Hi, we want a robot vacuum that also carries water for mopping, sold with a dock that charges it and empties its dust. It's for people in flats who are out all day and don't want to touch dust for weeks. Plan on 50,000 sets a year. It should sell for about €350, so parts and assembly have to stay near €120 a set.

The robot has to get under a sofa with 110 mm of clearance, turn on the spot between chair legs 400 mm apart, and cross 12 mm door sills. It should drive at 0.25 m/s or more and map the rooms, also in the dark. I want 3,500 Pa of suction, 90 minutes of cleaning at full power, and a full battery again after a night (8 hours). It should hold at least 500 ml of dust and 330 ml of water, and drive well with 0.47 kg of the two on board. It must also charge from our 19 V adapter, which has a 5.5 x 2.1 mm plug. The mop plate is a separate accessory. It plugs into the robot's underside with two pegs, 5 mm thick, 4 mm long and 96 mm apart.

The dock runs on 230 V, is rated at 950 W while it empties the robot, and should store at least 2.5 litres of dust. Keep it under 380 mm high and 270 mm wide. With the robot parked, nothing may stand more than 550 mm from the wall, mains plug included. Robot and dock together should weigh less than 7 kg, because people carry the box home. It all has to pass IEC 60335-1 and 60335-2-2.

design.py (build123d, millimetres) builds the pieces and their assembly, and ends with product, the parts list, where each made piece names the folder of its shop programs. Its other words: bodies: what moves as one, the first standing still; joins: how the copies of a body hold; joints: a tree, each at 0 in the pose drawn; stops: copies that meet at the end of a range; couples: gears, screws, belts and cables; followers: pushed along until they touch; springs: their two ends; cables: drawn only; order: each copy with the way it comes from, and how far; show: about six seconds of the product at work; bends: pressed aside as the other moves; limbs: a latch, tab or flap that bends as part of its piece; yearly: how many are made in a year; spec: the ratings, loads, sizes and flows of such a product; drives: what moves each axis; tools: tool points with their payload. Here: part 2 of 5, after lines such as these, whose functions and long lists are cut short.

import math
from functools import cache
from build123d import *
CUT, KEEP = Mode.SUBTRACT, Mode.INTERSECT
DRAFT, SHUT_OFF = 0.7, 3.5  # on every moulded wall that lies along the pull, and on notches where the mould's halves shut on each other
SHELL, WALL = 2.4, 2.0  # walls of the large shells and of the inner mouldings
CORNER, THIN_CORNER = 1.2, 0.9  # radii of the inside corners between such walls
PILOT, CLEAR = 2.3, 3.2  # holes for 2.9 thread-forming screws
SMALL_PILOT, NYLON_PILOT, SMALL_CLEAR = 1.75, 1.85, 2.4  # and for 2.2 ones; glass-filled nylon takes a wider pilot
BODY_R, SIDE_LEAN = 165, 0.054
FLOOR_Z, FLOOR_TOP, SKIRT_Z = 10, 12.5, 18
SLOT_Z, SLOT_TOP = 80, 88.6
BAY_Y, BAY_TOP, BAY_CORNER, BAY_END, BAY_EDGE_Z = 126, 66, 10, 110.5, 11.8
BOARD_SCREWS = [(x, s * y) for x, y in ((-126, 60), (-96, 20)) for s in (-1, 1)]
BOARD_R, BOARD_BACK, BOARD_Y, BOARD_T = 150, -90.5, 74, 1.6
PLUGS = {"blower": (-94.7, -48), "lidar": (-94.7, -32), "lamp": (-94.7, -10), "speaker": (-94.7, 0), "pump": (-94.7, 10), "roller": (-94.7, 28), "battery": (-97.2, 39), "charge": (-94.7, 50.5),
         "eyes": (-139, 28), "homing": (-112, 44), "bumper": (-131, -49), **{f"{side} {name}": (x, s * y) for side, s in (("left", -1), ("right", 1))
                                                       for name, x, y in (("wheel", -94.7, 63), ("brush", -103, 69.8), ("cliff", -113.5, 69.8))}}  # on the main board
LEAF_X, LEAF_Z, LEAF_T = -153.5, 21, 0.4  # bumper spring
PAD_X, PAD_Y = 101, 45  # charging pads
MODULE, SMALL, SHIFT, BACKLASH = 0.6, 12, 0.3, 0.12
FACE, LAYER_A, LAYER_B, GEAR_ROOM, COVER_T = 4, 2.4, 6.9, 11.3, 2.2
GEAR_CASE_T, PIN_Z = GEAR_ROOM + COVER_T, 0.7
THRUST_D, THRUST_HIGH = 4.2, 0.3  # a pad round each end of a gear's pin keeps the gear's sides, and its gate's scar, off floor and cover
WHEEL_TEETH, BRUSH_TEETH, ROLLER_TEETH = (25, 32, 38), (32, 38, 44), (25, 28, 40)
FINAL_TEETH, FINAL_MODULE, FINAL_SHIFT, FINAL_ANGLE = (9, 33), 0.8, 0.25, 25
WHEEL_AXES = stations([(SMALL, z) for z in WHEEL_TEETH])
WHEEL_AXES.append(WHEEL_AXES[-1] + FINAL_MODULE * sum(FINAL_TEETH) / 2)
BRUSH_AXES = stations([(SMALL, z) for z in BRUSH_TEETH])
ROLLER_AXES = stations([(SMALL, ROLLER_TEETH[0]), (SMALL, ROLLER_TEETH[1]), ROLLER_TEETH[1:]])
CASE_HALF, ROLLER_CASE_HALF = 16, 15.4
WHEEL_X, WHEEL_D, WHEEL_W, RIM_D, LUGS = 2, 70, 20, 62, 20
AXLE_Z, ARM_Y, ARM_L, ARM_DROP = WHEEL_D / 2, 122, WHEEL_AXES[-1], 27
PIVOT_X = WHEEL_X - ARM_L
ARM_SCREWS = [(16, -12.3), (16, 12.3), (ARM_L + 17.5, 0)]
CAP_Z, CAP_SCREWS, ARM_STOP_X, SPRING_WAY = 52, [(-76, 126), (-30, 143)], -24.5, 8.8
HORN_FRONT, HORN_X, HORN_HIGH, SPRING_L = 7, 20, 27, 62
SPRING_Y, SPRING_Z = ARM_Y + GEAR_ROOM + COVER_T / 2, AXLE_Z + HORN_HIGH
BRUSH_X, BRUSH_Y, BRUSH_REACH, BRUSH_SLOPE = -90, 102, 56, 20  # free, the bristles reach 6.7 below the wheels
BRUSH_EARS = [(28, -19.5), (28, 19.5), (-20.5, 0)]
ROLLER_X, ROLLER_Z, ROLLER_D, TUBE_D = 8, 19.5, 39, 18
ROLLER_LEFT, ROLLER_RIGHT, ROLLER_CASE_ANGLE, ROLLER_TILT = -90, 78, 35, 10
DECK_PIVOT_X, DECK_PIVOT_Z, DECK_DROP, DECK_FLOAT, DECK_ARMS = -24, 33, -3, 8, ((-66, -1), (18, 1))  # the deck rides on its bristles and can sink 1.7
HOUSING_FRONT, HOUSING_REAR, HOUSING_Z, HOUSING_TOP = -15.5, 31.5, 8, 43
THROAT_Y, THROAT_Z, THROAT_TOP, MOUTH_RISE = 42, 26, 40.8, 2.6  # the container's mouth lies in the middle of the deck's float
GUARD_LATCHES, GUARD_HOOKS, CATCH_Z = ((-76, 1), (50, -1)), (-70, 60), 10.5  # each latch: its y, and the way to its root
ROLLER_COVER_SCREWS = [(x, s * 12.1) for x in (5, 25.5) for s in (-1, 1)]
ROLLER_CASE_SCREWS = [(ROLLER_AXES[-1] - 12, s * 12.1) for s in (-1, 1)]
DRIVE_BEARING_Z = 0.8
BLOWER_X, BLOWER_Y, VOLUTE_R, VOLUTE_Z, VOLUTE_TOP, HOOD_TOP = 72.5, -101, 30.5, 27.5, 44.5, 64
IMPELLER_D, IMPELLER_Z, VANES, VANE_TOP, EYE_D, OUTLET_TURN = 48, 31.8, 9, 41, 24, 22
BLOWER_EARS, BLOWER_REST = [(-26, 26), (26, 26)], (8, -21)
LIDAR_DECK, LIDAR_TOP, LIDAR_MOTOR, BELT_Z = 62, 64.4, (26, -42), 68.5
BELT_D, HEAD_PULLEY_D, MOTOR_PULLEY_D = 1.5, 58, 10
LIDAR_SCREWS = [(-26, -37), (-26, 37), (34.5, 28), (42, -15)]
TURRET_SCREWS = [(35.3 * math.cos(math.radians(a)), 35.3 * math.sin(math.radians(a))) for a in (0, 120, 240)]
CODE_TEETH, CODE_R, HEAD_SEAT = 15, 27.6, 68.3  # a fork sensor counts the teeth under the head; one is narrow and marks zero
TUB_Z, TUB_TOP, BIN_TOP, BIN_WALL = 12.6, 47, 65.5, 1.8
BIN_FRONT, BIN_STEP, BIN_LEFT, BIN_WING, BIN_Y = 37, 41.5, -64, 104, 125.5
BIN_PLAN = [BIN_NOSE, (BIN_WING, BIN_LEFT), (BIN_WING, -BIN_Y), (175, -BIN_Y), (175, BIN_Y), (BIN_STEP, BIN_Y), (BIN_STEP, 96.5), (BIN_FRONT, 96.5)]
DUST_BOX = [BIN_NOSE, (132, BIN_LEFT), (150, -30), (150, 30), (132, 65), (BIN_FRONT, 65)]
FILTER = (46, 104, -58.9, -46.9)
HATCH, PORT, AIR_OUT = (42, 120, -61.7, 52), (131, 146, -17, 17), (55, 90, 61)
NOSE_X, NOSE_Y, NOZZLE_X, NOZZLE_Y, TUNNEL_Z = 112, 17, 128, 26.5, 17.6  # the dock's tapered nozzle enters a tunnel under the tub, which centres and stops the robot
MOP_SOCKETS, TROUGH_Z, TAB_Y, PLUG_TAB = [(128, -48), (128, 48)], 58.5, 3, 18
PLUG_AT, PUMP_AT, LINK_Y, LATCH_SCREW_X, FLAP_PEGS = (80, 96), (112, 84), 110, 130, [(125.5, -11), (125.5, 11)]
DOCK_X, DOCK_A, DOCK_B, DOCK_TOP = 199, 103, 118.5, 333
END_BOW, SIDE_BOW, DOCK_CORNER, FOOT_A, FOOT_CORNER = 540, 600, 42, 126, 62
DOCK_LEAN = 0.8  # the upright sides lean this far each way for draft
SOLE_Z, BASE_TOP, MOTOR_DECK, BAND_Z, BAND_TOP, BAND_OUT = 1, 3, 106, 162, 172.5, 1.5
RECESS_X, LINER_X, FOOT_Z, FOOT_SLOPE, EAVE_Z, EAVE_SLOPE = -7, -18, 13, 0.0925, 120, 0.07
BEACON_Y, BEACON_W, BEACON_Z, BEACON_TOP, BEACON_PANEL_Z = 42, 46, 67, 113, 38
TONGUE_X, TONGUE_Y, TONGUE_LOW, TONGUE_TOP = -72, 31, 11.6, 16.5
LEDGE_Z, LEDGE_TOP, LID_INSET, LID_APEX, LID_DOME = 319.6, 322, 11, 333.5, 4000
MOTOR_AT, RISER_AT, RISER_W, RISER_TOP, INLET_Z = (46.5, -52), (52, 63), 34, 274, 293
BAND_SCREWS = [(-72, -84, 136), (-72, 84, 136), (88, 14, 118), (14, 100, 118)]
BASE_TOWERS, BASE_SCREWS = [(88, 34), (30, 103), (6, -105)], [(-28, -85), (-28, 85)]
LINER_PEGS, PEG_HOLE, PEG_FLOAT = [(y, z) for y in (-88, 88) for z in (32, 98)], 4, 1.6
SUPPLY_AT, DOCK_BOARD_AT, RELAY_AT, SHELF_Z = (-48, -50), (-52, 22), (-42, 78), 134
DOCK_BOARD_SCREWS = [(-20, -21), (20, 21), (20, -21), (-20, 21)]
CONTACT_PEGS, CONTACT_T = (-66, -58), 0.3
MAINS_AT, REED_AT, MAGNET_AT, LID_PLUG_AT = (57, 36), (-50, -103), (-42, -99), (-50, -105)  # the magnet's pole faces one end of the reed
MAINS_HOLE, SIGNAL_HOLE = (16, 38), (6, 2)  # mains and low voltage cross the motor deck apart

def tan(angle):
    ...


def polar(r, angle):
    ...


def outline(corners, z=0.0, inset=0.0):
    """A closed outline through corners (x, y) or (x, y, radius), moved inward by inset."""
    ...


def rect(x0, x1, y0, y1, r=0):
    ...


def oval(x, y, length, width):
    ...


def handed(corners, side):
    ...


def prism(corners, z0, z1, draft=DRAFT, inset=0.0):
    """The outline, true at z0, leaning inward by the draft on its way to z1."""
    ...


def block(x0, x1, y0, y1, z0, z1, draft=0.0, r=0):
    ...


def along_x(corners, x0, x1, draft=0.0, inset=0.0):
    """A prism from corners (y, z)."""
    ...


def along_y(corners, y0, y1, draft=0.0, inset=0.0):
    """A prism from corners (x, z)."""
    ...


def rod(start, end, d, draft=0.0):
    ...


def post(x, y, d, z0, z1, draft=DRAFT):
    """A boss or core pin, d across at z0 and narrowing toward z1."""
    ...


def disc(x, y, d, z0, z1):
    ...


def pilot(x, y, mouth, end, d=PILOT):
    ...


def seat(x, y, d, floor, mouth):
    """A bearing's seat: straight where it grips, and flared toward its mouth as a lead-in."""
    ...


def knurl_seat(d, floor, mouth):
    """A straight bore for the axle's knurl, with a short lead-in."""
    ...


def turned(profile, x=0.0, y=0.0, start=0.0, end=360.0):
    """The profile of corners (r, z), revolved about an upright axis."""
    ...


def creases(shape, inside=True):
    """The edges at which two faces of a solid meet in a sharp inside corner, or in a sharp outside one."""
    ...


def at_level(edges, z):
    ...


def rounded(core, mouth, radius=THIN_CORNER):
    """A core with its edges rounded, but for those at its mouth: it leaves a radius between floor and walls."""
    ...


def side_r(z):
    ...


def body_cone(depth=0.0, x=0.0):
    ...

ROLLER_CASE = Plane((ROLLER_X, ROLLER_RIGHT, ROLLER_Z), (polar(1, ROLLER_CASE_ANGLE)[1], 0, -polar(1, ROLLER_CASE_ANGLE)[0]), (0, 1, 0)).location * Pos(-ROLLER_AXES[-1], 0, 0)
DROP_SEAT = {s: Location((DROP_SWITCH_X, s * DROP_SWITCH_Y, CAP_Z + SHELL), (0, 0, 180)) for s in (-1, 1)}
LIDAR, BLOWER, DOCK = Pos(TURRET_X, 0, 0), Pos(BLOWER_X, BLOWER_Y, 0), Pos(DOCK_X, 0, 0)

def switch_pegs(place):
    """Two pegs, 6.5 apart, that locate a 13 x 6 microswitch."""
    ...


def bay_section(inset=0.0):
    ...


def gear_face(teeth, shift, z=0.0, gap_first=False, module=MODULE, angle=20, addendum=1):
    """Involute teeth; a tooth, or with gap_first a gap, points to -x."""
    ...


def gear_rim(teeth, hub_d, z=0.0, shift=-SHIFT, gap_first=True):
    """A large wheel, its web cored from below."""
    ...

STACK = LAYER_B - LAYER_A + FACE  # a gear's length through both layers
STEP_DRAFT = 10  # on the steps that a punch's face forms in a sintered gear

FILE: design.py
@cache
def make_axle_gear():
    with BuildPart() as gear:
        extrude(gear_face(FINAL_TEETH[1], -FINAL_SHIFT, 0, True, FINAL_MODULE, FINAL_ANGLE), FACE, dir=(0, 0, 1))
        add(disc(0, 0, 8, FACE, STACK))
        fillet(at_level(creases(gear.part), FACE), 0.6)
        add([post(0, 0, 5.8, 0, -0.35, STEP_DRAFT), post(0, 0, 5.8, STACK, STACK + 0.35, STEP_DRAFT)])  # the thrust faces meet the bearings' inner rings
        add(disc(0, 0, 3.99, -1, STACK + 1), mode=CUT)  # pressed on the axle's knurl
    return gear.part


@cache
def make_brush_gear():
    journal = GEAR_CASE_T - LAYER_A + 2.6
    with BuildPart() as gear:
        add([gear_rim(BRUSH_TEETH[-1], 7), post(0, 0, 8, FACE, STACK + 0.3), disc(0, 0, 7, -0.3, 0), disc(0, 0, 4.6, -2.2, 0)])
        add([post(0, 0, 6.7, STACK, journal), block(-2.25, 2.25, -2.25, 2.25, journal, journal + 6.2, 0.6)])  # square spigot
        add([post(0, 0, 2.8, -2.2, journal - 1), pilot(0, 0, journal + 6.2, journal - 1, SMALL_PILOT)], mode=CUT)
    return gear.part


@cache
def make_idler_gear():
    with BuildPart() as gear:
        add([gear_rim(ROLLER_TEETH[1], 5.4), post(0, 0, 5, FACE, STACK)])
        Cylinder(1.05, 30, mode=CUT)
    return gear.part


def hexagon(across):
    return [polar(across / math.sqrt(3), 60 * k) for k in range(6)]


@cache
def make_roller_gear():
    shoulder = LAYER_B + FACE - DRIVE_BEARING_Z - 4
    with BuildPart() as gear:
        add([gear_rim(ROLLER_TEETH[2], 7, shift=SHIFT, gap_first=False), disc(0, 0, 13.8, FACE, shoulder), disc(0, 0, 12.04, shoulder, shoulder + 4), post(0, 0, 12.04, shoulder + 4, STACK + 2.2, 20)])
        fillet(at_level(creases(gear.part), 2) + at_level(creases(gear.part), FACE), THIN_CORNER)  # where the web meets rim and hub
        add([disc(0, 0, 7, -0.3, 0), disc(0, 0, 5, -2.4, 0)])
        add([prism(hexagon(7.3), STACK - 0.3, FACE), prism(hexagon(7.3), STACK - 0.3, STACK + 2.2, -ROLLER_TILT), post(0, 0, 2.6, -2.4, FACE)], mode=CUT)  # flared socket of the roller's drive end
    return gear.part


def case_plan(length, half):
    return oval(length / 2, 0, length + 2 * half, 2 * half)


def gear_case(axes, half, bosses, motor_pitch):
    """The open box that a motor is screwed to; its pins are shut in between floor and cover."""
    with BuildPart() as case:
        add(prism(case_plan(axes[-1], half), GEAR_ROOM, 0))
        add(rounded(prism(case_plan(axes[-1], half), GEAR_ROOM, WALL, inset=1.8), GEAR_ROOM), mode=CUT)
        add([disc(x, 0, THRUST_D, WALL, WALL + THRUST_HIGH) for x in axes[:-1]])
        if bosses:
            add([post(x, y, 4.7, 0, GEAR_ROOM) if abs(y) else post(x, y, 4.7, GEAR_ROOM, 0) for x, y in bosses])
            add([pilot(x, y, GEAR_ROOM, 0, NYLON_PILOT) for x, y in bosses], mode=CUT)
        add([disc(0, 0, 10.1, -1, 3), *[disc(0, y, 2.8, -1, 3) for y in (-motor_pitch, motor_pitch)], *[disc(x, 0, 2.04, PIN_Z, 3) for x in axes[:-1]]], mode=CUT)
    return case.part


def gear_cover(axes, half, screws):
    with BuildPart() as cover:
        add(prism(case_plan(axes[-1], half), GEAR_ROOM, GEAR_CASE_T, 0))
        add([disc(x, y, 5.6, GEAR_ROOM, GEAR_CASE_T) for x, y in screws] + [disc(x, 0, THRUST_D, GEAR_ROOM - THRUST_HIGH, GEAR_ROOM) for x in axes[:-1]])
        add([disc(x, y, SMALL_CLEAR, 10, 15) for x, y in screws] + [disc(x, 0, 2.04, 10, PIN_Z + 12.1) for x in axes[:-1]] + [disc(0, 0, 4, 10, 12.5)], mode=CUT)
    return cover.part


# ---------------------------------------------------------------- wheel modules

@cache
def make_wheel_arm():
    with BuildPart() as arm:
        add(gear_case(WHEEL_AXES, CASE_HALF, ARM_SCREWS, 8))
        add(post(ARM_L, 0, 13, 0, -3.4))
        chamfer(at_level(creases(arm.part), 0), THIN_CORNER)
        add(post(0, 0, 31.6, 0, -10).cut(post(0, 0, 28.25, -10, 0)))  # the sleeve round the motor is the inner pivot
        add([*seat(ARM_L, 0, 8.96, -2, WALL), post(ARM_L, 0, 7, -2, -3.4, -5)], mode=CUT)  # seat of a 684 bearing
    return arm.part


def arm_cover(up):
    horn = [(HORN_FRONT, 14), (HORN_FRONT, HORN_HIGH + 4), (HORN_X, HORN_HIGH + 4), (HORN_X, HORN_HIGH + 2), (HORN_X + 4.5, HORN_HIGH + 2), (HORN_X + 4.5, HORN_HIGH - 2),
            (HORN_X, HORN_HIGH - 2), (HORN_X, HORN_HIGH - 5), (26, 14)]
    with BuildPart() as cover:
        add([gear_cover(WHEEL_AXES, CASE_HALF, ARM_SCREWS), prism(handed(horn, up), GEAR_ROOM, GEAR_CASE_T, 0).cut(disc(16, up * 12.3, SMALL_CLEAR, 10, 15))])
        add([post(0, 0, 8.05, GEAR_CASE_T, 18), post(ARM_L, 0, 13, GEAR_CASE_T, 16.9)])  # outer pivot, and bearing boss
        add([post(0, 0, 4, GEAR_ROOM, 16), *seat(ARM_L, 0, 8.96, GEAR_ROOM + 4, GEAR_ROOM), post(ARM_L, 0, 7, GEAR_ROOM + 4, GEAR_ROOM + 4.4, 10), disc(HORN_X + 1.8, up * HORN_HIGH, 1.6, 10, 15)], mode=CUT)
    return cover.part


@cache
def make_left_arm_cover():
    return arm_cover(1)


@cache
def make_right_arm_cover():
    return arm_cover(-1)


@cache
def make_wheel():
    outer, inner = -1, -1 - WHEEL_W
    with BuildPart() as wheel:
        add(post(0, 0, RIM_D, outer, inner, 0.55))
        add(post(0, 0, RIM_D - 2 * WALL, outer, inner + WALL, 1), mode=CUT)
        add(post(0, 0, 8.6, inner + WALL, -6.2))
        add([block(3.5, RIM_D / 2 - 1.5, -0.8, 0.8, inner + WALL, -8, DRAFT).rotate(Axis.Z, 60 * k) for k in range(6)])  # spokes
        fillet(creases(wheel.part), THIN_CORNER)
        add(knurl_seat(3.55, inner + WALL, -6.2), mode=CUT)
    return wheel.part


@cache
def make_tyre():
    """Two staggered rows of lugs."""
    outer, middle, inner, step = -1, -1 - WHEEL_W / 2, -1 - WHEEL_W, 360 / LUGS
    bore = 0.978 * RIM_D / 2  # it is stretched onto the rim
    lug = [polar(32.4, -step * 0.31), polar(WHEEL_D / 2, -step * 0.24), polar(WHEEL_D / 2, step * 0.24), polar(32.4, step * 0.31)]
    with BuildPart() as tyre:
        add(turned([(bore, outer), (32.8, outer), (32.95, middle), (32.8, inner), (bore - WHEEL_W * tan(0.55), inner)]))
        add([prism(lug, middle, end, 0.6).rotate(Axis.Z, step * (k + turn)) for k in range(LUGS) for end, turn in ((outer, 0.5), (inner, 0))])
    return tyre.part


AXLE_PROFILE = [(0, -18.8), (1.5, -18.8), (1.8, -18.4), (1.8, -6), (2, -5.4), (2, 14.9), (1.7, 15.2), (0, 15.2)]


@cache
def make_axle():  # knurled under the wheel and under the gear
    with BuildPart() as axle:
        add(turned(AXLE_PROFILE))
    return axle.part


def pivot_cap(side):
    front, beside, inner, outer = PIVOT_X + HORN_FRONT - 0.6, ARM_Y + GEAR_ROOM - 0.5, SPRING_Y - SPRING_WAY / 2, SPRING_Y + SPRING_WAY / 2
    slot = [(-22, inner), (-30, inner), (-33, beside), (front, beside), (front, outer), (-25, outer)]  # for the horn, and wider where the spring sinks into it
    plan = [(-81, 121), (-73, 112), (-35, 112), (-35, 123), (-22, 123), *slot, (-25, 147.5), (-46, 146), (-64, 141), (-81, 130)]
    saddle = lambda x0, x1, y0, y1, r: block(x0, x1, side * y0, side * y1, CAP_Z, AXLE_Z + 0.1, DRAFT).cut(rod((PIVOT_X, side * 100, AXLE_Z), (PIVOT_X, side * 150, AXLE_Z), 2 * r))
    with BuildPart() as cap:
        add(prism(handed(plan, side), CAP_Z, CAP_Z + SHELL, 0))
        add([saddle(-72.9, -35.3, 114.2, 117.2, 15.95), saddle(-61, -47.8, 135.7, 138.7, 4.15)])
        add(block(ARM_STOP_X - 2.5, ARM_STOP_X + 2.5, side * 124, side * inner, AXLE_Z + CASE_HALF - (beside - inner) * tan(DRAFT), CAP_Z))  # the arm's drafted side rests against this pad
        add(switch_pegs(DROP_SEAT[side]))
        add([disc(x, side * y, CLEAR, 50, 56) for x, y in CAP_SCREWS], mode=CUT)
    return cap.part


@cache
def make_left_pivot_cap():
    return pivot_cap(-1)


@cache
def make_right_pivot_cap():
    return pivot_cap(1)


SPRING_D, SPRING_WIRE, SPRING_FITTED = 7.5, 1, SPRING_L - 1.2


@cache
def make_wheel_spring():
    with BuildPart() as spring:
        with BuildSketch():
            Circle(SPRING_D / 2)
            Circle(SPRING_D / 2 - SPRING_WIRE, mode=CUT)
        extrude(amount=SPRING_FITTED)
    return spring.part


# ---------------------------------------------------------------- side brushes

def ear_plates(z0, z1):
    return [block(min(x, 0) - 3 if y == 0 else x - 3, x + 3 if y else -14.6, min(y, math.copysign(17.6, y)) - 3 if y else -3, max(y, math.copysign(17.6, y)) + 3 if y else 3, z0, z1, r=1.5) for x, y in BRUSH_EARS]


@cache
def make_brush_case():
    with BuildPart() as case:
        add([gear_case(BRUSH_AXES, CASE_HALF, [], 8), *ear_plates(GEAR_ROOM - WALL, GEAR_ROOM)])
        add([disc(BRUSH_AXES[-1], 0, 4.8, -1, 3), *[disc(x, y, SMALL_CLEAR, 8, 12) for x, y in BRUSH_EARS]], mode=CUT)
    return case.part


@cache
def make_brush_cover():
    with BuildPart() as cover:
        add([gear_cover(BRUSH_AXES, CASE_HALF, []), *ear_plates(GEAR_ROOM, GEAR_CASE_T)])
        add([disc(BRUSH_AXES[-1], 0, 6.9, 10, 15), *[disc(x, y, SMALL_CLEAR, 10, 15) for x, y in BRUSH_EARS]], mode=CUT)
    return cover.part


HUB_R, HUB_Z, ARM_REACH = 7, 11.2, 24
TUFT_FROM, TUFT_HELD, TUFT_L, TUFT_W, TUFT_T = 10.5, 19, 40, 4.8, 1.2
TUFTS = [Rot(0, 0, 120 * k) * Location((HUB_R, 0, HUB_Z), (0, BRUSH_SLOPE, 0)) for k in range(3)]


def brush_slope(r):
    return HUB_Z - (r - HUB_R) * tan(BRUSH_SLOPE)


@cache
def make_bristle_tuft():
    """The tuft as the floor bends it."""
    c, s = polar(1, BRUSH_SLOPE)
    radius = (HUB_Z - TUFT_HELD * s - TUFT_T / 2 * c - 0.05) / (1 - c)
    flat = BRUSH_REACH - HUB_R - TUFT_HELD * c - (radius - TUFT_T / 2) * s
    with BuildPart() as tuft:
        add(bent(((TUFT_FROM, -TUFT_T / 2), 0, [(TUFT_HELD - TUFT_FROM, BRUSH_SLOPE), (flat, 0)]), TUFT_T, radius - TUFT_T, TUFT_W))
    return tuft.part


def free_tuft():
    """The tuft as it lies in the hub's mould."""
    return block(TUFT_FROM, TUFT_FROM + TUFT_L, -TUFT_W / 2, TUFT_W / 2, -TUFT_T / 2, TUFT_T / 2)


@cache
def make_brush_hub():
    arm = [(r, brush_slope(r) + h) for r, h in ((5, -1.55), (ARM_REACH, -1.55), (ARM_REACH, 1.55), (5, 1.55))]
    with BuildPart() as hub:
        add(turned([(0, 6.6), (HUB_R - 1, 6.6), (HUB_R, HUB_Z), (HUB_R - 0.3, 15.8), (0, 15.8)]))
        add([along_y(arm, -3.2, 3.2).rotate(Axis.Z, 120 * k) for k in range(3)])
        add([block(-2.28, 2.28, -2.28, 2.28, 16.2, 10, 0.6), disc(0, 0, SMALL_CLEAR, 5, 11), disc(0, 0, 5, 5, 8.6)], mode=CUT)  # square socket
        add([place * free_tuft() for place in TUFTS], mode=CUT)
    return hub.part


# ---------------------------------------------------------------- roller deck

def housing_box(inset, top):
    """The tunnel; its front corner is bevelled over the roller."""
    front = HOUSING_FRONT + inset
    return along_y([(front - 3, 0), (40, 0), (40, top), (-4.5 + inset * 0.3, top, 6), (front - 3, 33 - inset * 0.6)], -120, 120)


def roller_case_holes():
    return [disc(x, y, d, 1, -4).moved(ROLLER_CASE) for x, y, d in [(ROLLER_AXES[-1], 0, 12), *[(x, y, SMALL_CLEAR) for x, y in ROLLER_CASE_SCREWS]]]


def guard_pockets():
    """The pockets that the guard's barbs lie in: those at the front, and those at the rear."""
    pocket = lambda y, x0, x1: along_x(rect(y - 3.3, y + 3.3, CATCH_Z, CATCH_Z + 4), x0, x1)
    return [pocket(y, HOUSING_FRONT - 1, HOUSING_FRONT + 1.25) for y, _ in GUARD_LATCHES], [pocket(y, HOUSING_REAR + 1, HOUSING_REAR - 1.25) for y in GUARD_HOOKS]

@cache
def make_roller_housing():
    plan = rect(HOUSING_FRONT, HOUSING_REAR, ROLLER_LEFT, ROLLER_RIGHT + 3)
    z = DECK_PIVOT_Z
    with BuildPart() as housing:
        add([prism(plan, z, HOUSING_Z), prism(plan, z, 50) & housing_box(0, HOUSING_TOP)])
        add(block(-30, 40, ROLLER_RIGHT, 90, 0, 60), mode=CUT)
        for y, way in DECK_ARMS:
            add([block(DECK_PIVOT_X - 3.5, -13.5, y - 1.5, y + 1.5, z, z + h, DRAFT) for h in (-4, 3.5)])
            add(rod((DECK_PIVOT_X, y, z), (DECK_PIVOT_X, y + way * 6.2, z), 5))
        add(block(10, 19, -99.2, ROLLER_LEFT + 1, z, z + SHELL))  # the lug is the lower stop
        add(block(HOUSING_FRONT + SHELL, HOUSING_REAR - SHELL, ROLLER_LEFT + SHELL, ROLLER_RIGHT - SHELL, HOUSING_Z, 50, DRAFT) & housing_box(SHELL, HOUSING_TOP - WALL), mode=CUT)
        add(along_x(rect(-THROAT_Y, THROAT_Y, THROAT_Z, THROAT_TOP, 2), 34, 27, 1), mode=CUT)
        add(along_y([(ROLLER_X - 7.4, 5), (ROLLER_X + 7.4, 5), (ROLLER_X + 7.1, ROLLER_Z + 7.1, 7), (ROLLER_X - 7.1, ROLLER_Z + 7.1, 7)], -92, -86), mode=CUT)  # notch for the bearing cap
        add(roller_case_holes(), mode=CUT)
        add([pocket for side in guard_pockets() for pocket in side], mode=CUT)
    return housing.part


@cache
def make_roller_case():
    with BuildPart() as case:
        add([gear_case(ROLLER_AXES, ROLLER_CASE_HALF, ROLLER_COVER_SCREWS, 8), *[post(x, y, 4.7, 0, 10) for x, y in ROLLER_CASE_SCREWS]])
        add(disc(ROLLER_AXES[-1], 0, 21.6, WALL, DRIVE_BEARING_Z + 4))
        add([*seat(ROLLER_AXES[-1], 0, 17.95, DRIVE_BEARING_Z, DRIVE_BEARING_Z + 4), disc(ROLLER_AXES[-1], 0, 16, -1, 3)], mode=CUT)  # seat of a sealed 6701 bearing
        add([pilot(x, y, 0, 8.2, NYLON_PILOT) for x, y in ROLLER_CASE_SCREWS], mode=CUT)
    return case.part


@cache
def make_roller_cover():
    with BuildPart() as cover:
        add(gear_cover(ROLLER_AXES, ROLLER_CASE_HALF, ROLLER_COVER_SCREWS))
        add(disc(ROLLER_AXES[-1], 0, 5.2, 10, 15), mode=CUT)
    return cover.part


GUARD_Z, TUBE_FROM, TUBE_TO = HOUSING_Z - SHELL, -80, 70


def guard_windows():
    """The openings under the barbs, through which the mould's steel reaches them."""
    return [*[block(HOUSING_FRONT, HOUSING_FRONT + 1.5, y - 3, y + 3, 0, CATCH_Z) for y, _ in GUARD_LATCHES], *[block(HOUSING_REAR - 1.5, HOUSING_REAR, y - 3, y + 3, 0, CATCH_Z) for y in GUARD_HOOKS]]


@cache
def make_roller_guard():
    """It hangs on two hooks at the rear and two finger latches at the front."""
    front, rear, top = HOUSING_FRONT, HOUSING_REAR, CATCH_Z + 3.2
    barb = lambda x, way, y: along_y([(x - way * 0.5, CATCH_Z), (x + way, CATCH_Z), (x + way, CATCH_Z + 0.6), (x - way * 0.5, top - 0.3)], y - 3, y + 3)
    with BuildPart() as guard:
        add(block(front, rear, ROLLER_LEFT - 2, ROLLER_RIGHT - 0.5, GUARD_Z, HOUSING_Z, r=3))
        add(block(ROLLER_X - 4, ROLLER_X + 4, ROLLER_LEFT + 0.2, ROLLER_LEFT + 2.2, HOUSING_Z, ROLLER_Z - 7.05, DRAFT))  # holds the bearing cap up
        add(block(ROLLER_X - 16.4, ROLLER_X + 16.4, TUBE_FROM - 2.6, TUBE_TO + 2.6, 0, 10, r=2), mode=CUT)
        for y, way in GUARD_LATCHES:  # a beam along the frame, with a barb above and a finger pad below
            add(block(front - 1, front + 1.5, y - way * 5.5, y + way * 16, 0, 10), mode=CUT)
            add([block(front - 1.8, front, y - way * 4, y + way * 22, GUARD_Z, CATCH_Z - 0.5), block(front - 1.8, front, y - 4, y + 4, CATCH_Z - 0.5, top, DRAFT),
                 block(front - 1.8, front, y - 4, y + 4, GUARD_Z, GUARD_Z - 1.8, 8), barb(front, 1, y)])
        for y in GUARD_HOOKS:
            add([block(rear - 1, rear + 1.8, y - 6, y + 6, GUARD_Z, HOUSING_Z), block(rear, rear + 1.8, y - 6, y + 6, HOUSING_Z, top, DRAFT), barb(rear, -1, y)])
        add(guard_windows(), mode=CUT)
    return guard.part


@cache
def make_guard_lip():
    with BuildPart() as lip:
        add(block(-2.5, 2.5, -75, 75, 0, 4, r=1))
    return lip.part


@cache
def make_deck_clamp():
    with BuildPart() as clamp:
        add(block(-4, 4, -9, 4, 0, SHELL, r=2))
        Cylinder(CLEAR / 2, 10, mode=CUT)
    return clamp.part


@cache
def make_roller_tube():
    with BuildPart() as tube:
        with BuildSketch():
            Circle(TUBE_D / 2)
            Circle(TUBE_D / 2 - 1.5, mode=CUT)
        extrude(amount=TUBE_TO - TUBE_FROM)
    return tube.part


def tube_plug():
    """Plug and hair shield of a roller end; the tube ends at z = 0."""
    return turned([(0, 1.7), (15, 1.7), (15, 0), (7.42, 0), (7.34, -7), (5.9, -7), (5.8, 0), (0, 0)])


@cache
def make_roller_drive_end():
    with BuildPart() as end:
        add([tube_plug(), post(0, 0, 9, 1.7, 7), prism(hexagon(7.1), 7, 10.7), prism(hexagon(7.1), 10.7, 14.2, ROLLER_TILT, 3.7 * tan(DRAFT))])  # the tip tapers, so the roller tilts out
        add(post(0, 0, 4, 0, 12), mode=CUT)
    return end.part


@cache
def make_roller_idle_end():
    with BuildPart() as end:
        add([tube_plug(), disc(0, 0, 5.6, 1.7, 2.5), post(0, 0, 4.08, 2.5, 6.4, 0.55)])
    return end.part


@cache
def make_bearing_cap():
    with BuildPart() as cap:
        add(turned([(4.63, 0), (6.9, 0), (7, 2.9), (10.5, 2.9), (10.5, 4.4), (7, 4.4), (6.93, 8.6), (0, 8.6), (0, 6.8), (3.4, 6.8), (3.5, 4), (4.48, 4), (4.48, 1.1)]))
    return cap.part


@cache
def make_bristle_row():
    """One V-shaped row of bristles on its backing."""
    half, twist = (TUBE_TO - TUBE_FROM) / 2 - 0.5, 35
    r0, r1 = TUBE_D / 2 + 0.03, ROLLER_D / 2
    section = Face(outline([(r0, -1), (r1 - 0.05, -1.3), (r1 - 0.05, 1.3), (r0, 1)]))
    with BuildPart() as row:
        add(Solid.extrude_linear_with_rotation(section, (0, 0, 0), (0, 0, half), twist))
        mirror(about=Plane.XY)
    return row.part


def gasket(width, height, web, thick):
    with BuildPart() as frame:
        with BuildSketch():
            RectangleRounded(width + 2 * web, height + 2 * web, web)
            RectangleRounded(width, height, 1, mode=CUT)
        extrude(amount=thick)
    return frame.part


HOOD_SEAL, FILTER_SEAL, PORT_SEAL = (AIR_OUT[1] - AIR_OUT[0], AIR_OUT[2] - TUB_TOP, 3, 3), (FILTER[1] - FILTER[0] - 8, 40.6, 4, 4), (22, 44, 3, 3)
LIP_LONG, LIP_FLARE = 6, 7


@cache
def make_throat_seal():
    """A soft flared lip. It touches the container so lightly that the deck's own weight can move it, and suction presses it home."""
    half = (THROAT_TOP - THROAT_Z) / 2
    funnel = lambda *levels: Solid.make_loft([outline(rect(-THROAT_Y, THROAT_Y, -half, half, 2), z, inset) for z, inset in levels], ruled=True)
    with BuildPart() as seal:
        add(funnel((-2.2, 0.14), (0.1, 0.1), (LIP_LONG, -LIP_FLARE)))
        add(funnel((-2.2, 1), (0.4, 0.95), (LIP_LONG, 1.1 - LIP_FLARE)), mode=CUT)
    return seal.part


# ---------------------------------------------------------------- blower

SCROLL_Y, HOOD_FACE = 2.4, 35.4


def scroll(z0, z1, inset=0.0, draft=1.2, past=0.0):
    """The volute's plan: a circle off the impeller's axis, and the outlet that points at the vent."""
    duct = prism(rect(-29.5, -6, -38.5 - past, 2.2), z0, z1, draft, inset).rotate(Axis.Z, OUTLET_TURN)
    return [post(0, SCROLL_Y, 2 * (VOLUTE_R - inset), z0, z1, draft), duct]


@cache
def make_volute():
    floor = VOLUTE_Z + WALL
    with BuildPart() as volute:
        add(scroll(VOLUTE_Z, VOLUTE_TOP))
        add([prism([(x * 0.7 - 3 * x / 26, y * 0.7 + 5), (x, y + 6.4, 4), (x + 6.4 * x / 26, y, 4), (x * 0.7 + 5 * x / 26, y * 0.7 - 1)], VOLUTE_Z, floor, 0) & block(-30.6, 30.6, 0, 30.6, 0, 50) for x, y in BLOWER_EARS])
        add([rounded(core, VOLUTE_TOP) for core in scroll(VOLUTE_TOP, floor, 1.9, past=5)], mode=CUT)
        add([disc(0, 0, 8.1, 20, 30), *[disc(x, 0, 2.2, 20, 30) for x in (-8, 8)], *[disc(x, y, CLEAR, 20, 30) for x, y in BLOWER_EARS]], mode=CUT)
    return volute.part


@cache
def make_volute_lid():
    with BuildPart() as lid:
        add([*scroll(VOLUTE_TOP, VOLUTE_TOP + WALL, 0.35, 0), block(-21.5, 21.5, 0, HOOD_FACE, VOLUTE_TOP, VOLUTE_TOP + WALL), disc(0, 0, EYE_D + 3, VOLUTE_TOP - 1.7, VOLUTE_TOP)])
        add(disc(0, SCROLL_Y, 2 * VOLUTE_R - 4.1, VOLUTE_TOP - 1, VOLUTE_TOP).cut(disc(0, SCROLL_Y, 2 * VOLUTE_R - 6.5, 40, 50)))  # locating lip
        add([disc(0, 0, EYE_D, 40, VOLUTE_TOP), post(0, 0, EYE_D + 2, VOLUTE_TOP + WALL, VOLUTE_TOP, 26)], mode=CUT)
    return lid.part


@cache
def make_blower_hood():
    plan, z = [(-21, -19, 17), (21, -19, 17), (21, HOOD_FACE), (-21, HOOD_FACE)], VOLUTE_TOP + WALL
    with BuildPart() as hood:
        add(prism(plan, z, HOOD_TOP))
        add([rounded(prism(plan, z, HOOD_TOP - WALL, inset=1.8), z), block(AIR_OUT[0] - BLOWER_X, AIR_OUT[1] - BLOWER_X, 25, 40, z, AIR_OUT[2], SHUT_OFF)], mode=CUT)
    return hood.part


@cache
def make_impeller():
    plate = IMPELLER_Z + 1.4
    vane = [(10.5, -0.65), (17, -4.65, 14), (20.2, -12.1), (21.3, -11.5), (18, -3.7, 15.3), (11.2, 0.5)]
    with BuildPart() as impeller:
        add([disc(0, 0, IMPELLER_D + 0.6, IMPELLER_Z, plate), post(0, 0, 7.4, plate, 38, 6)])
        add([prism(vane, plate, VANE_TOP, 0.55).rotate(Axis.Z, 360 * k / VANES) for k in range(VANES)])
        add(disc(0, 0, 2.95, 30, 40), mode=CUT)
    return impeller.part


@cache
def make_impeller_shroud():
    with BuildPart() as shroud:
        add(turned([(EYE_D / 2, VANE_TOP), (IMPELLER_D / 2 + 0.3, VANE_TOP), (IMPELLER_D / 2 + 0.3, VANE_TOP + 1.2), (EYE_D / 2, VANE_TOP + 1.2)]))
    return shroud.part


@cache
def make_hood_seal():
    return gasket(*HOOD_SEAL)


def ring(outer, inner, thick):
    with BuildPart() as part:
        with BuildSketch():
            Circle(outer / 2)
            Circle(inner / 2, mode=CUT)
        extrude(amount=thick)
    return part.part


BLOWER_PAD = (9.4, 3.2, 2)


@cache
def make_blower_pad():
    return ring(*BLOWER_PAD)


# ---------------------------------------------------------------- lidar

LIDAR_BEARING_Z, HEAD_FLOOR, HEAD_SCREWS = LIDAR_TOP - 7, 68.2, [(-15, -17), (-15, 17)]
COIL_SLOT = (-22, -2, -1.4, 1.4, 53, 56.8)  # the way of the leads to the fixed coil and the data receiver
LIDAR_MOTOR_TURN = math.degrees(math.atan2(LIDAR_MOTOR[1], LIDAR_MOTOR[0]))
LIDAR_MOTOR_AT = Location((*LIDAR_MOTOR, LIDAR_DECK), (0, 0, LIDAR_MOTOR_TURN))


@cache
def make_lidar_base():
    with BuildPart() as base:
        with BuildSketch(Plane.XY.offset(LIDAR_DECK)):
            Circle(38.5)
            for x, y in LIDAR_SCREWS:
                with Locations((x * 0.85, y * 0.85)):
                    SlotCenterToCenter(0.3 * math.hypot(x, y), 8, rotation=math.degrees(math.atan2(y, x)))
            with Locations((LIDAR_MOTOR[0] * 0.8, LIDAR_MOTOR[1] * 0.8)):
                SlotCenterToCenter(0.4 * math.hypot(*LIDAR_MOTOR), 25, rotation=LIDAR_MOTOR_TURN)
        extrude(amount=LIDAR_TOP - LIDAR_DECK)
        add(post(0, 0, 41.6, LIDAR_DECK, 54))
        add([*seat(0, 0, 37.14, LIDAR_BEARING_Z, LIDAR_TOP), post(0, 0, 34, LIDAR_BEARING_Z, 56, 5), block(*COIL_SLOT)], mode=CUT)  # seat of a 6805 bearing
        add([disc(0, 0, 2 * CODE_R + 4, LIDAR_TOP - 1, 70).cut(disc(0, 0, 2 * CODE_R - 4, 60, 71)), block(-CODE_R - 3.6, 3.6 - CODE_R, -2.1, 2.1, 60, 70)], mode=CUT)  # track of the teeth, window of their sensor
        add([disc(x, y, CLEAR, 60, 70) for x, y in LIDAR_SCREWS] + [disc(x, y, SMALL_CLEAR, 60, 70) for x, y in TURRET_SCREWS], mode=CUT)
        add([disc(0, y, d, -1, 5).moved(LIDAR_MOTOR_AT) for y, d in ((0, 6.1), (-8.5, 2.2), (8.5, 2.2))], mode=CUT)
    return base.part


@cache
def make_lidar_rotor():
    drum = (HEAD_PULLEY_D - BELT_D) / 2
    with BuildPart() as rotor:
        add(turned([(3, 58.6), (11, 58.6), (11, LIDAR_BEARING_Z + 0.3), (12.38, LIDAR_BEARING_Z + 0.3), (12.45, LIDAR_TOP), (14, LIDAR_TOP), (14, 66.4), (30.3, 66.4), (30.3, BELT_Z - 0.85), (drum, BELT_Z - 0.85),
                    (drum, BELT_Z + 0.85), (drum - 0.05, BELT_Z + 3.4), (drum - 1.7, BELT_Z + 3.4), (drum - 1.8, HEAD_FLOOR), (10.8, HEAD_FLOOR), (10.65, 60.2), (3, 60.2)]))
        add([disc(0, y, 2.9, HEAD_FLOOR, HEAD_FLOOR + 3) for y in (-15, 15)])
        add([disc(x, y, 8.2, HEAD_FLOOR, HEAD_SEAT + 1.8) for x, y in HEAD_SCREWS])
        add([disc(x, y, SMALL_CLEAR, 60, 75) for x, y in HEAD_SCREWS] + [disc(x, y, 4.8, 66, HEAD_SEAT) for x, y in HEAD_SCREWS], mode=CUT)
        pitch = 360 / CODE_TEETH
        add([turned(rect(CODE_R - 0.6, CODE_R + 0.6, LIDAR_TOP, 66.4), start=k * pitch, end=(k + (0.5 if k else 0.25)) * pitch) for k in range(CODE_TEETH)])
    return rotor.part


LENS_Z = (SLOT_Z + SLOT_TOP) / 2


@cache
def make_lidar_hood():
    z = BELT_Z + 0.85
    with BuildPart() as hood:
        add(turned([(0, 92.6), (29.9, 92.6, 2), (30.3, z), (28.4, z), (28.1, 90.8), (0, 90.8)]))
        add([post(x, y, 4.5, 90.8, HEAD_SEAT + 1.8) for x, y in HEAD_SCREWS])
        add([pilot(x, y, HEAD_SEAT + 1.8, 79, SMALL_PILOT) for x, y in HEAD_SCREWS] + [rod((32, y, LENS_Z), (22, y, LENS_Z), 8, 1) for y in (-11, 11)], mode=CUT)
    return hood.part


# ---------------------------------------------------------------- container

def tub_room():
    """The water's room, round the dust box."""
    floor = TUB_Z + BIN_WALL
    room = rounded(prism(BIN_PLAN, TUB_TOP, floor, inset=1.95).cut(prism(DUST_BOX, floor - 0.4, TUB_TOP + 1)), TUB_TOP)
    return room & turned([(0, 14), (148.5, 14), (160.4, 18.3), (161.2, 19.4), (161.6, TUB_TOP), (0, TUB_TOP)], start=-90, end=90)


def tub_mouth():
    return along_x(rect(-THROAT_Y, THROAT_Y, THROAT_Z + MOUTH_RISE, THROAT_TOP + MOUTH_RISE, 2), 35, 42, 1)


def both_sides(corners):
    return [*corners, *handed(corners, -1)[::-1]]


TUNNEL = both_sides([(NOSE_X, NOSE_Y + 0.5), (NOZZLE_X, NOZZLE_Y + 0.5), (146, NOZZLE_Y + 0.5), (190, NOZZLE_Y + 19)])


def tunnel():
    """The room for the dock's nozzle. Its mouth flares, and its roof slopes down onto the port's seal."""
    return prism(TUNNEL, TUB_Z - 1, 30) & along_y([(100, 0), (200, 0), (200, TUNNEL_Z + 8.6), (157, TUNNEL_Z), (100, TUNNEL_Z)], -60, 60)


@cache
def make_container_tub():
    floor = TUB_Z + BIN_WALL
    x0, x1, y0, y1 = FILTER
    with BuildPart() as tub:
        add([prism(BIN_PLAN, SKIRT_Z, TUB_TOP), prism(BIN_PLAN, SKIRT_Z, TUB_Z)])
        add(turned([(0, TUB_Z), (150, TUB_Z), (BODY_R, SKIRT_Z), (side_r(TUB_TOP), TUB_TOP), (0, TUB_TOP)], start=-90, end=90), mode=KEEP)
        # water room, dust box, mouth, filter seat and emptying port
        hump = prism(TUNNEL, TUB_Z, TUNNEL_Z + 2.5, inset=-BIN_WALL)
        add([tub_room().cut(hump), rounded(prism(DUST_BOX, TUB_TOP, floor, inset=1.95), TUB_TOP).cut(hump), tunnel()], mode=CUT)
        add([block(x - 2, x + 2, y1 + 3.05, y1 + 5, floor, 40, DRAFT) for x in (x0 + 10, x1 - 10)] + [block(x, x + 1.8, y0 - 3.9, y1 + 2, floor, 46, DRAFT) for x in (x0 - 1.9, x1 + 0.1)])
        add([block(x, x + 4.2, y1 + 0.05, y1 + 2, floor, 46, DRAFT) for x in (x0 - 1.9, x1 - 2.3)])  # these lips press the filter on its seal
        add([post(x, y, 8.6, floor, floor + 5) for x, y in MOP_SOCKETS])
        add([post(x, y, 5.1, TUB_Z, TUB_Z + 5) for x, y in MOP_SOCKETS], mode=CUT)  # sockets for the mop plate's pegs
        add([prism(FLAP, TUNNEL_Z - 1, TUNNEL_Z + 1.1, 0, -0.2).cut(*[disc(x, y, 2.9, TUNNEL_Z + 0.1, 20) for x, y in FLAP_PEGS]), block(*PORT, TUNNEL_Z, 22, r=1.5)], mode=CUT)
        add([tub_mouth(), disc(*PUMP_AT, 4.12, 10, 16), block(40, 46, LINK_Y - 5.1, LINK_Y + 5.1, TUB_TOP, 41, DRAFT)], mode=CUT)
    return tub.part


BEAD_Y, APRON_Y, APRON_Z = 12, 52, 56.5


def apron_width(top):
    return block(0, BIN_FRONT + 1.7, -APRON_Y - 0.6, APRON_Y + 0.6, TUB_TOP, top, SHUT_OFF)


def hatch(grow=0.0, left=0.0):
    return [(HATCH[0] - grow, HATCH[2] + left), (HATCH[1] + grow, HATCH[2] + left), (HATCH[1] + grow, HATCH[3] + grow, 6 + grow), (HATCH[0] - grow, HATCH[3] + grow, 6 + grow)]


@cache
def make_container_top():
    under, trough, pocket, dip = BIN_TOP - BIN_WALL, TROUGH_Z, TUB_TOP + BIN_WALL, (PLUG_AT[0] - PLUG_TAB - 2, PLUG_AT[1])
    with BuildPart() as room:
        add(prism(BIN_PLAN, TUB_TOP, BIN_TOP, inset=1.95))
        add(body_cone(BIN_WALL), mode=KEEP)
        add(bay_section(0.5 + BIN_WALL), mode=KEEP)
        add(prism(DUST_BOX, BIN_TOP, TUB_TOP - 1, inset=0.18), mode=CUT)
        fillet(creases(room.part, inside=False).filter_by(lambda edge: edge.center().Z > TUB_TOP + 0.1 and abs((edge % 0.5).Z) < 0.9), THIN_CORNER)
        add(rounded(prism(DUST_BOX, TUB_TOP, under, inset=1.95), TUB_TOP))
        add([block(HATCH[1], 170, -14.8, 14.8, under, trough - BIN_WALL, DRAFT), block(HATCH[1], 170, -14.8, 14.8, BIN_TOP, under), post(LATCH_SCREW_X, 0, 4.6, trough, 52.4), disc(*PLUG_AT, 22, 62, BIN_TOP)], mode=CUT)
        add([block(149, 170, -14.8, 14.8, BIN_TOP, TUB_TOP - 1, DRAFT), post(*dip, 20.4, BIN_TOP, BIN_TOP - 4 - BIN_WALL, 8)], mode=CUT)
    with BuildPart() as top:
        add(prism(BIN_PLAN, TUB_TOP, BIN_TOP + 1, inset=0.35))
        add(body_cone(), mode=KEEP)
        add(bay_section(0.5), mode=KEEP)
        add(room.part, mode=CUT)
        add([block(122.6, 170, -13, 13, BIN_TOP, trough, DRAFT), pilot(LATCH_SCREW_X, 0, trough, 53.4, SMALL_PILOT)], mode=CUT)
        add(block(150.2, 170, -13, 13, BIN_TOP, pocket, DRAFT), mode=CUT)  # the pocket's floor stops the latch
        # hatch, air outlet and filler
        add([prism(hatch(), 62, 67, 0), prism(hatch(1.5), BIN_TOP - 0.8, 67, 0), disc(*PLUG_AT, 14, 60, 67), disc(*PLUG_AT, 19.4, BIN_TOP - 1.2, 67)], mode=CUT)
        add([block(dip[0], PLUG_AT[0], PLUG_AT[1] - 4.7, PLUG_AT[1] + 4.7, BIN_TOP - 1.2, 67), post(*dip, 16.4, BIN_TOP, BIN_TOP - 4, 8)], mode=CUT)  # a fingertip gets under the plug's tab
        add(along_y([(BIN_FRONT + 1, TUB_TOP + 0.5), (BIN_FRONT + 0.3, TUB_TOP + 0.5), (BIN_FRONT - 2.1, APRON_Z), (BIN_FRONT - 2, APRON_Z + 1), (BIN_FRONT + 1, APRON_Z + 1.6)], -60, 60) & apron_width(APRON_Z + 2))  # the throat's lip follows this apron as the deck lifts
        add(block(AIR_OUT[0], AIR_OUT[1], BIN_LEFT - 2, BIN_LEFT + 4, TUB_TOP, AIR_OUT[2], SHUT_OFF), mode=CUT)
    return top.part


@cache
def make_bin_lid():
    ledge = BIN_TOP - 0.8
    with BuildPart() as lid:
        add([prism(hatch(1.3, 0.1), ledge, ledge + 1.1, 0), prism(hatch(-0.15, 0.1), ledge, 61.9, 0)])
        add(prism(hatch(-1.6, -1), 61.9, ledge - 0.9, 0), mode=CUT)
        front, rear, catch = HATCH[0], HATCH[1], TROUGH_Z - BIN_WALL
        add(along_y([(front + 0.15, 63.75), (front - 0.6, 63.4), (front - 0.6, 63), (front + 0.15, 62.1)], -BEAD_Y, BEAD_Y))  # this bead hooks under the hatch's front edge
        add(block(rear - 2, rear, -TAB_Y - 1.5, TAB_Y + 1.5, 61, ledge - 0.9), mode=CUT)
        add(block(rear - 1.45, rear - 0.15, -TAB_Y, TAB_Y, ledge - 0.9, catch - 4, 0.55))  # a spring tab clicks under the rear edge and lets go at about 15 N
        add(along_y([(rear - 0.4, catch + 1), (rear + 0.8, catch - 1.55), (rear - 0.4, catch - 3.9)], 0.2 - TAB_Y, TAB_Y - 0.2))
        add(post(99, 0, 35, ledge, 55.2, 10))
        add(post(99, 0, 32, ledge + 1.1, 56.8, 10).cut(block(98, 100, -20, 20, 56, 66, 1)), mode=CUT)  # finger well, with a bar to pinch
    return lid.part


LATCH_UNDERSIDE = [(126, 58.5), (135.9, 58.5), (136.2, 63.5), (151.4, 63.5), (152.1, 51.8), (162.4, 51.8)]
LATCH_OPEN = 6.5


@cache
def make_bin_latch():
    with BuildPart() as latch:
        pocket = [(162.35, 53.6), (153.8, 53.8), (153.8, 63.3), (161.8, 63.5)]  # a fingertip presses its floor down
        add(along_y([*LATCH_UNDERSIDE, *pocket, (161.7, 65.3), (134.3, 65.3), (134.2, 60.3), (126, 60.3)], -13, 13) & block(120, 170, -12, 12, LATCH_UNDERSIDE[-1][1], 66, DRAFT))
        add(along_y([(154, 65.3), (159.6, 65.3), (159.6, BAY_TOP + 2), (158.8, BAY_TOP + 2)], -6, 6))  # the barb lies 2 deep behind the top shell's skirt
        add(disc(LATCH_SCREW_X, 0, SMALL_CLEAR, 55, 62), mode=CUT)
    return latch.part


FLAP = rect(122, 147.6, -18.6, 18.6, 1)


@cache
def make_bin_flap():  # 90 Shore A, bonded along its pegs; the blower holds it shut and the dock sucks it open
    with BuildPart() as flap:
        add(prism(FLAP, 0, 1, 0))
        add([disc(x, y, 3, -1, 2) for x, y in FLAP_PEGS], mode=CUT)
    return flap.part


@cache
def make_fill_plug():
    with BuildPart() as plug:
        add(turned([(0, 1.2), (9.5, 1.2), (9.5, 0), (7.15, 0), (7.1, -3), (6.4, -4), (5.6, -4), (5.5, -0.4), (0, -0.4)]))
        add(block(-PLUG_TAB, -7.5, -4.5, 4.5, 0, 1.2, r=1))  # pull tab
        add(disc(3.5, 0, 0.8, -1, 2), mode=CUT)  # lets air in as the pump draws
    return plug.part


def pad(length, width, thick):
    with BuildPart() as part:
        with BuildSketch():
            RectangleRounded(length, width, 3)
        extrude(amount=thick)
    return part.part


FOAM_FILTER, MOTOR_FILTER = (FILTER[1] - FILTER[0] - 5, 48.6, 3), (50, 50, 6)
MOTOR_SEAT, MOTOR_SEAL, BAG_SEAL = (95.2, 70.4, 8), (70, 46, 8), (36, 26, 3)


@cache
def make_foam_filter():
    return pad(*FOAM_FILTER)


@cache
def make_motor_filter():
    return pad(*MOTOR_FILTER)


@cache
def make_motor_seat():
    return ring(*MOTOR_SEAT)


@cache
def make_motor_seal():
    return ring(*MOTOR_SEAL)


@cache
def make_bag_seal():
    return ring(*BAG_SEAL)


@cache
def make_filter_seal():
    return gasket(*FILTER_SEAL)


@cache
def make_port_seal():
    return gasket(*PORT_SEAL)


LID_SEAL_INSETS, LID_SEAL_T, CHAMBER_SEAL_INSETS, CHAMBER_SEAL_T = (22, 27), 4, (19.4, 23.4), 2
CHAMBER_RIM = LEDGE_Z - 0.7 * CHAMBER_SEAL_T


@cache
def make_lid_seal():
    with BuildPart() as seal:
        extrude(Face(dock_outline(0, LID_SEAL_INSETS[0]), [dock_outline(0, LID_SEAL_INSETS[1])]), LID_SEAL_T, dir=(0, 0, 1))
    return seal.part


@cache
def make_chamber_seal():
    with BuildPart() as seal:
        extrude(Face(dock_outline(0, CHAMBER_SEAL_INSETS[0]), [dock_outline(0, CHAMBER_SEAL_INSETS[1])]), CHAMBER_SEAL_T, dir=(0, 0, 1))
    return seal.part


# ---------------------------------------------------------------- stamped springs and contacts, boards

def strip(path, thick, radius):
    """The side view of a bent strip: path runs along its underside as (start, heading, [(straight, bend), ...])."""
    (x, z), heading, moves = path
    under, over = [], []
    place = lambda: (under.append((x, z)), over.append((x - thick * polar(1, heading)[1], z + thick * polar(1, heading)[0])))
    place()
    for straight, bend in moves:
        x, z = x + polar(straight, heading)[0], z + polar(straight, heading)[1]
        place()
        if bend:
            r = radius + thick if bend > 0 else -radius
            cx, cz = x - r * polar(1, heading)[1], z + r * polar(1, heading)[0]
            for _ in range(2):
                heading += bend / 2
                x, z = cx + r * polar(1, heading)[1], cz - r * polar(1, heading)[0]
                place()
    edges = [Edge.make_line(under[0], over[0]), Edge.make_line(under[-1], over[-1])]
    for side in (under, over):
        edges += [Edge.make_line(side[k], side[k + 1]) for k in range(0, len(side), 3)] + [Edge.make_three_point_arc(*side[k:k + 3]) for k in range(1, len(side) - 1, 3)]
    return Face(Wire(edges))


def bent(path, thick, radius, width):
    """That strip, in the x-z plane and as wide as given about y = 0."""
    return Solid.extrude(strip(path, thick, radius).moved(Plane.XZ.location * Pos(0, 0, -width / 2)), (0, -width, 0))


LEAF_W, LEAF_R, LEAF_MIDDLE, LEAF_WING, LEAF_BEND, LEAF_TAB, LEAF_EAR = 6, 1.6, 8, 28.3, 17, 3.4, 8.5


@cache
def make_bumper_spring():
    """Lies in its flat's frame: x along the leaf, +y up, +z toward the bumper."""
    with BuildPart() as leaf:
        add(bent(((0, 0), 0, [(LEAF_MIDDLE, LEAF_BEND), (LEAF_WING, 0)]), LEAF_T, LEAF_R, LEAF_W))
        mirror(about=Plane.YZ)
        add(bent(((0, 0), 0, [(LEAF_TAB, -90), (LEAF_EAR, 0)]), LEAF_T, LEAF_R, 8).rotate(Axis.Z, 90))
        add(rod((0, 4, -7), (0, 7, -7), SMALL_CLEAR), mode=CUT)
    return leaf.part


PAD_T, PAD_FLAT, PAD_TAB, PAD_W, PAD_TAB_W = 0.4, 6.4, 1.6, 12, 5.8


@cache
def make_charging_pad():
    with BuildPart() as plate:
        add([block(0, PAD_FLAT - 1, -PAD_W / 2, PAD_W / 2, 0, PAD_T), bent(((0, 0), 0, [(PAD_FLAT, 90), (PAD_TAB, 0)]), PAD_T, PAD_T, PAD_TAB_W)])
        mirror(about=Plane.YZ)
    return plate.part


CONTACT_W, CONTACT_R, CONTACT_MOVES = 8, 1.5, [(33.5, 38), (10.4, -75), (8.5, 0)]  # the long tip stays 3 under the robot's floor and leads it on


@cache
def make_dock_contact():
    with BuildPart() as contact:
        add(bent(((0, 0), 0, CONTACT_MOVES), CONTACT_T, CONTACT_R, CONTACT_W))
        add([disc(x, 0, 2, -1, 1) for x in (4, 12)], mode=CUT)
    return contact.part


@cache
def make_main_board():
    with BuildPart() as board:
        with BuildSketch():
            Circle(BOARD_R)
            with Locations((BOARD_BACK - 50, 0)):
                Rectangle(100, 2 * BOARD_Y, mode=KEEP)
            with Locations(*BOARD_SCREWS):
                Circle(CLEAR / 2, mode=CUT)
            with Locations((PLUGS["battery"][0] + 0.4, PLUGS["battery"][1])):
                Circle(1.5, mode=CUT)  # peg of the Micro-Fit socket
        extrude(amount=BOARD_T)
    return board.part


DOCK_BOARD_L, DOCK_BOARD_W = 48, 50


@cache
def make_dock_board():
    with BuildPart() as board:
        with BuildSketch():
            Rectangle(DOCK_BOARD_L, DOCK_BOARD_W)
            with Locations(*DOCK_BOARD_SCREWS):
                Circle(SMALL_CLEAR / 2, mode=CUT)
        extrude(amount=BOARD_T)
    return board.part


# ---------------------------------------------------------------- the dock

def dock_outline(z, inset, foot=False):
    """The dock's plan: four bowed sides joined by round corners. The foot's reaches further forward."""
    side = Vector(0, DOCK_B - SIDE_BOW, z)
    quarters = {}
    for way, reach, corner in ((1, DOCK_A, DOCK_CORNER), (-1, *((FOOT_A, FOOT_CORNER) if foot else (DOCK_A, DOCK_CORNER)))):
        end = Vector(way * (reach - END_BOW), 0, z)
        span, r0, r1 = (end - side).length, SIDE_BOW - corner, END_BOW - corner
        run, line = (r0 ** 2 - r1 ** 2 + span ** 2) / (2 * span), (end - side).normalized()
        centre = side + line * run + Vector(line.Y, -line.X) * (way * math.sqrt(r0 ** 2 - run ** 2))
        ways = [(centre - end).normalized(), (centre - side).normalized()]
        quarters[way] = [centre + v * (corner - inset) for v in (ways[0], (ways[0] + ways[1]).normalized(), ways[1])], Vector(way * (reach - inset), 0, z)
    (rear, tail), (front, nose), flank = quarters[1], quarters[-1], Vector(0, DOCK_B - inset, z)
    half = [*rear, flank, *front[::-1]]
    ring = [*half, nose, *[Vector(p.X, -p.Y, z) for p in half[::-1]], tail, half[0]]
    return Wire([Edge.make_three_point_arc(*ring[k:k + 3]) for k in range(0, 16, 2)])


def dock_body(*levels, foot=False):
    """A solid through the plan at levels (z, inset)."""
    return Solid.make_loft([dock_outline(z, inset, foot) for z, inset in levels], ruled=True)


def foot_z(x):
    return FOOT_Z + (x - LINER_X) * FOOT_SLOPE


def eave_z(x):
    return EAVE_Z - (x - LINER_X) * EAVE_SLOPE


def recess(inset=0.0, lean=0.0):
    """The room under the overhang that the robot's tail enters."""
    return along_y([(-150, foot_z(-150)), (RECESS_X, foot_z(RECESS_X), 9), (RECESS_X + lean, eave_z(RECESS_X), 10), (-150, eave_z(-150))], -140, 140, 0, inset)


def lower_inset(z):
    return DOCK_LEAN * (2 * z / BAND_Z - 1)


def upper_inset(z):
    return DOCK_LEAN * (2 * (z - BAND_TOP) / (DOCK_TOP - BAND_TOP) - 1)


def riser_section(gap=0.0):
    x, y, half = *RISER_AT, RISER_W / 2 + gap
    return rect(x - half, x + half, y - half, y + half, 4 + gap)

NOZZLE = both_sides([(NOSE_X - DOCK_X, NOSE_Y), (NOZZLE_X - DOCK_X, NOZZLE_Y), (LINER_X, NOZZLE_Y)])
GROMMET_D = 13


def wall_openings():
    """Holes for the beacons and the liner's pegs."""
    datum, upper, slot, far = LINER_PEGS  # a round hole and a slot locate the liner; the two upper holes are wide
    return [*[along_x(rect(y - 8, y + 8, 80, 90), -10, 0, 0.8) for y in (-BEACON_Y, BEACON_Y)], along_x(oval(*slot, PEG_HOLE + PEG_FLOAT, PEG_HOLE), -8, 0),
            *[rod((-8, *at), (0, *at), d) for at, d in ((datum, PEG_HOLE), (upper, PEG_HOLE + PEG_FLOAT), (far, PEG_HOLE + PEG_FLOAT))]]


def rear_openings():
    """Exhaust slots and the mains inlet's hole."""
    y, z = MAINS_AT
    return [along_x(rect(-66, -6, z - 1.5, z + 1.5), 92, 110) for z in range(24, 67, 6)] + [along_x(rect(y - 13.75, y + 13.75, z - 21.5, z + 10, 2), 90, 110)]  # cut-out of a fused IEC C18 inlet


MAINS_TURN = math.degrees(math.asin(MAINS_AT[0] / (END_BOW - SHELL / 2)))  # the inlet lies square on the bowed rear wall
MAINS = DOCK * Location((DOCK_A - END_BOW, 0, MAINS_AT[1]), (0, 0, MAINS_TURN)) * Pos(END_BOW - lower_inset(MAINS_AT[1] - 22.9), 0, 0)
SHELF_SCREWS = [(SUPPLY_AT[0] + s * 15.5, SUPPLY_AT[1] + s * 29) for s in (-1, 1)] + [(DOCK_BOARD_AT[0] + x, DOCK_BOARD_AT[1] + y) for x, y in DOCK_BOARD_SCREWS] + [(RELAY_AT[0], RELAY_AT[1] + s * 18) for s in (-1, 1)]


@cache
def make_lower_shell():
    outer = lambda z, wall=0.0: (z, lower_inset(z) + wall)
    with BuildPart() as room:
        add([dock_body(outer(-10, SHELL), outer(60, SHELL), foot=True), dock_body(outer(60, SHELL), outer(MOTOR_DECK, SHELL))])
        add(recess(-SHELL, 1.1), mode=CUT)
        fillet(creases(room.part, inside=False) - at_level(room.edges(), -10), CORNER)
        add(rounded(dock_body(outer(MOTOR_DECK + SHELL, 3.1), outer(BAND_Z + 1, 2.0)).cut(recess(-SHELL, 1.1)), BAND_Z + 1))
        add([post(x, y, 12.6, MOTOR_DECK + 1, 5) for x, y in BASE_TOWERS] + [post(x, y, 5, foot_z(x) - 1, 4.2) for x, y in BASE_SCREWS], mode=CUT)
        add([post(sum(CONTACT_PEGS) / 2, y, 4.6, foot_z(CONTACT_PEGS[0]) - 1, BASE_TOP + CONTACT_T) for y in (-PAD_Y, PAD_Y)], mode=CUT)  # these hold the contacts on their pegs
        add([post(x, y, 6.6, top - 12 + 2 * (x > 0), top) for x, y, top in BAND_SCREWS] + [post(x, y, 5.2, eave_z(x) + 1, SHELF_Z) for x, y in SHELF_SCREWS], mode=CUT)
    with BuildPart() as shell:
        add([dock_body(outer(SOLE_Z), outer(60), foot=True), dock_body(outer(60), outer(BAND_Z))])
        add(recess(), mode=CUT)
        add(room.part, mode=CUT)
        add([block(TONGUE_X - 0.3, 0, -TONGUE_Y - 0.3, TONGUE_Y + 0.3, 0, TONGUE_TOP + 0.3, DRAFT), prism(NOZZLE, 0, TONGUE_TOP, inset=-0.4),
             *[block(-109, -85, y - 5, y + 5, 0, 12) for y in (-PAD_Y, PAD_Y)]], mode=CUT)
        # holes
        add([disc(*MOTOR_AT, 84.9, 100, 115), block(MOTOR_AT[0] - 45.4, MOTOR_AT[0], MOTOR_AT[1] - 1.2, MOTOR_AT[1] + 1.2, 100, 115), prism(riser_section(0.4), 100, 115, 0), *rear_openings()], mode=CUT)
        add([disc(*MAINS_HOLE, GROMMET_D, 100, 115), disc(*SIGNAL_HOLE, 12, 100, 115)], mode=CUT)
        add(wall_openings(), mode=CUT)
        add([post(x, y, 8.6, MOTOR_DECK + SHELL, 14) for x, y in BASE_TOWERS] + [pilot(x, y, 5, 14) for x, y in BASE_TOWERS], mode=CUT)
        add([pilot(x, y, 4.2, foot_z(x) - 1.8, SMALL_PILOT) for x, y in BASE_SCREWS] + [pilot(x, y, top, top - 9.5) for x, y, top in BAND_SCREWS], mode=CUT)
        add([pilot(x, y, SHELF_Z, eave_z(x) + SHELL, SMALL_PILOT) for x, y in SHELF_SCREWS], mode=CUT)
    return shell.part
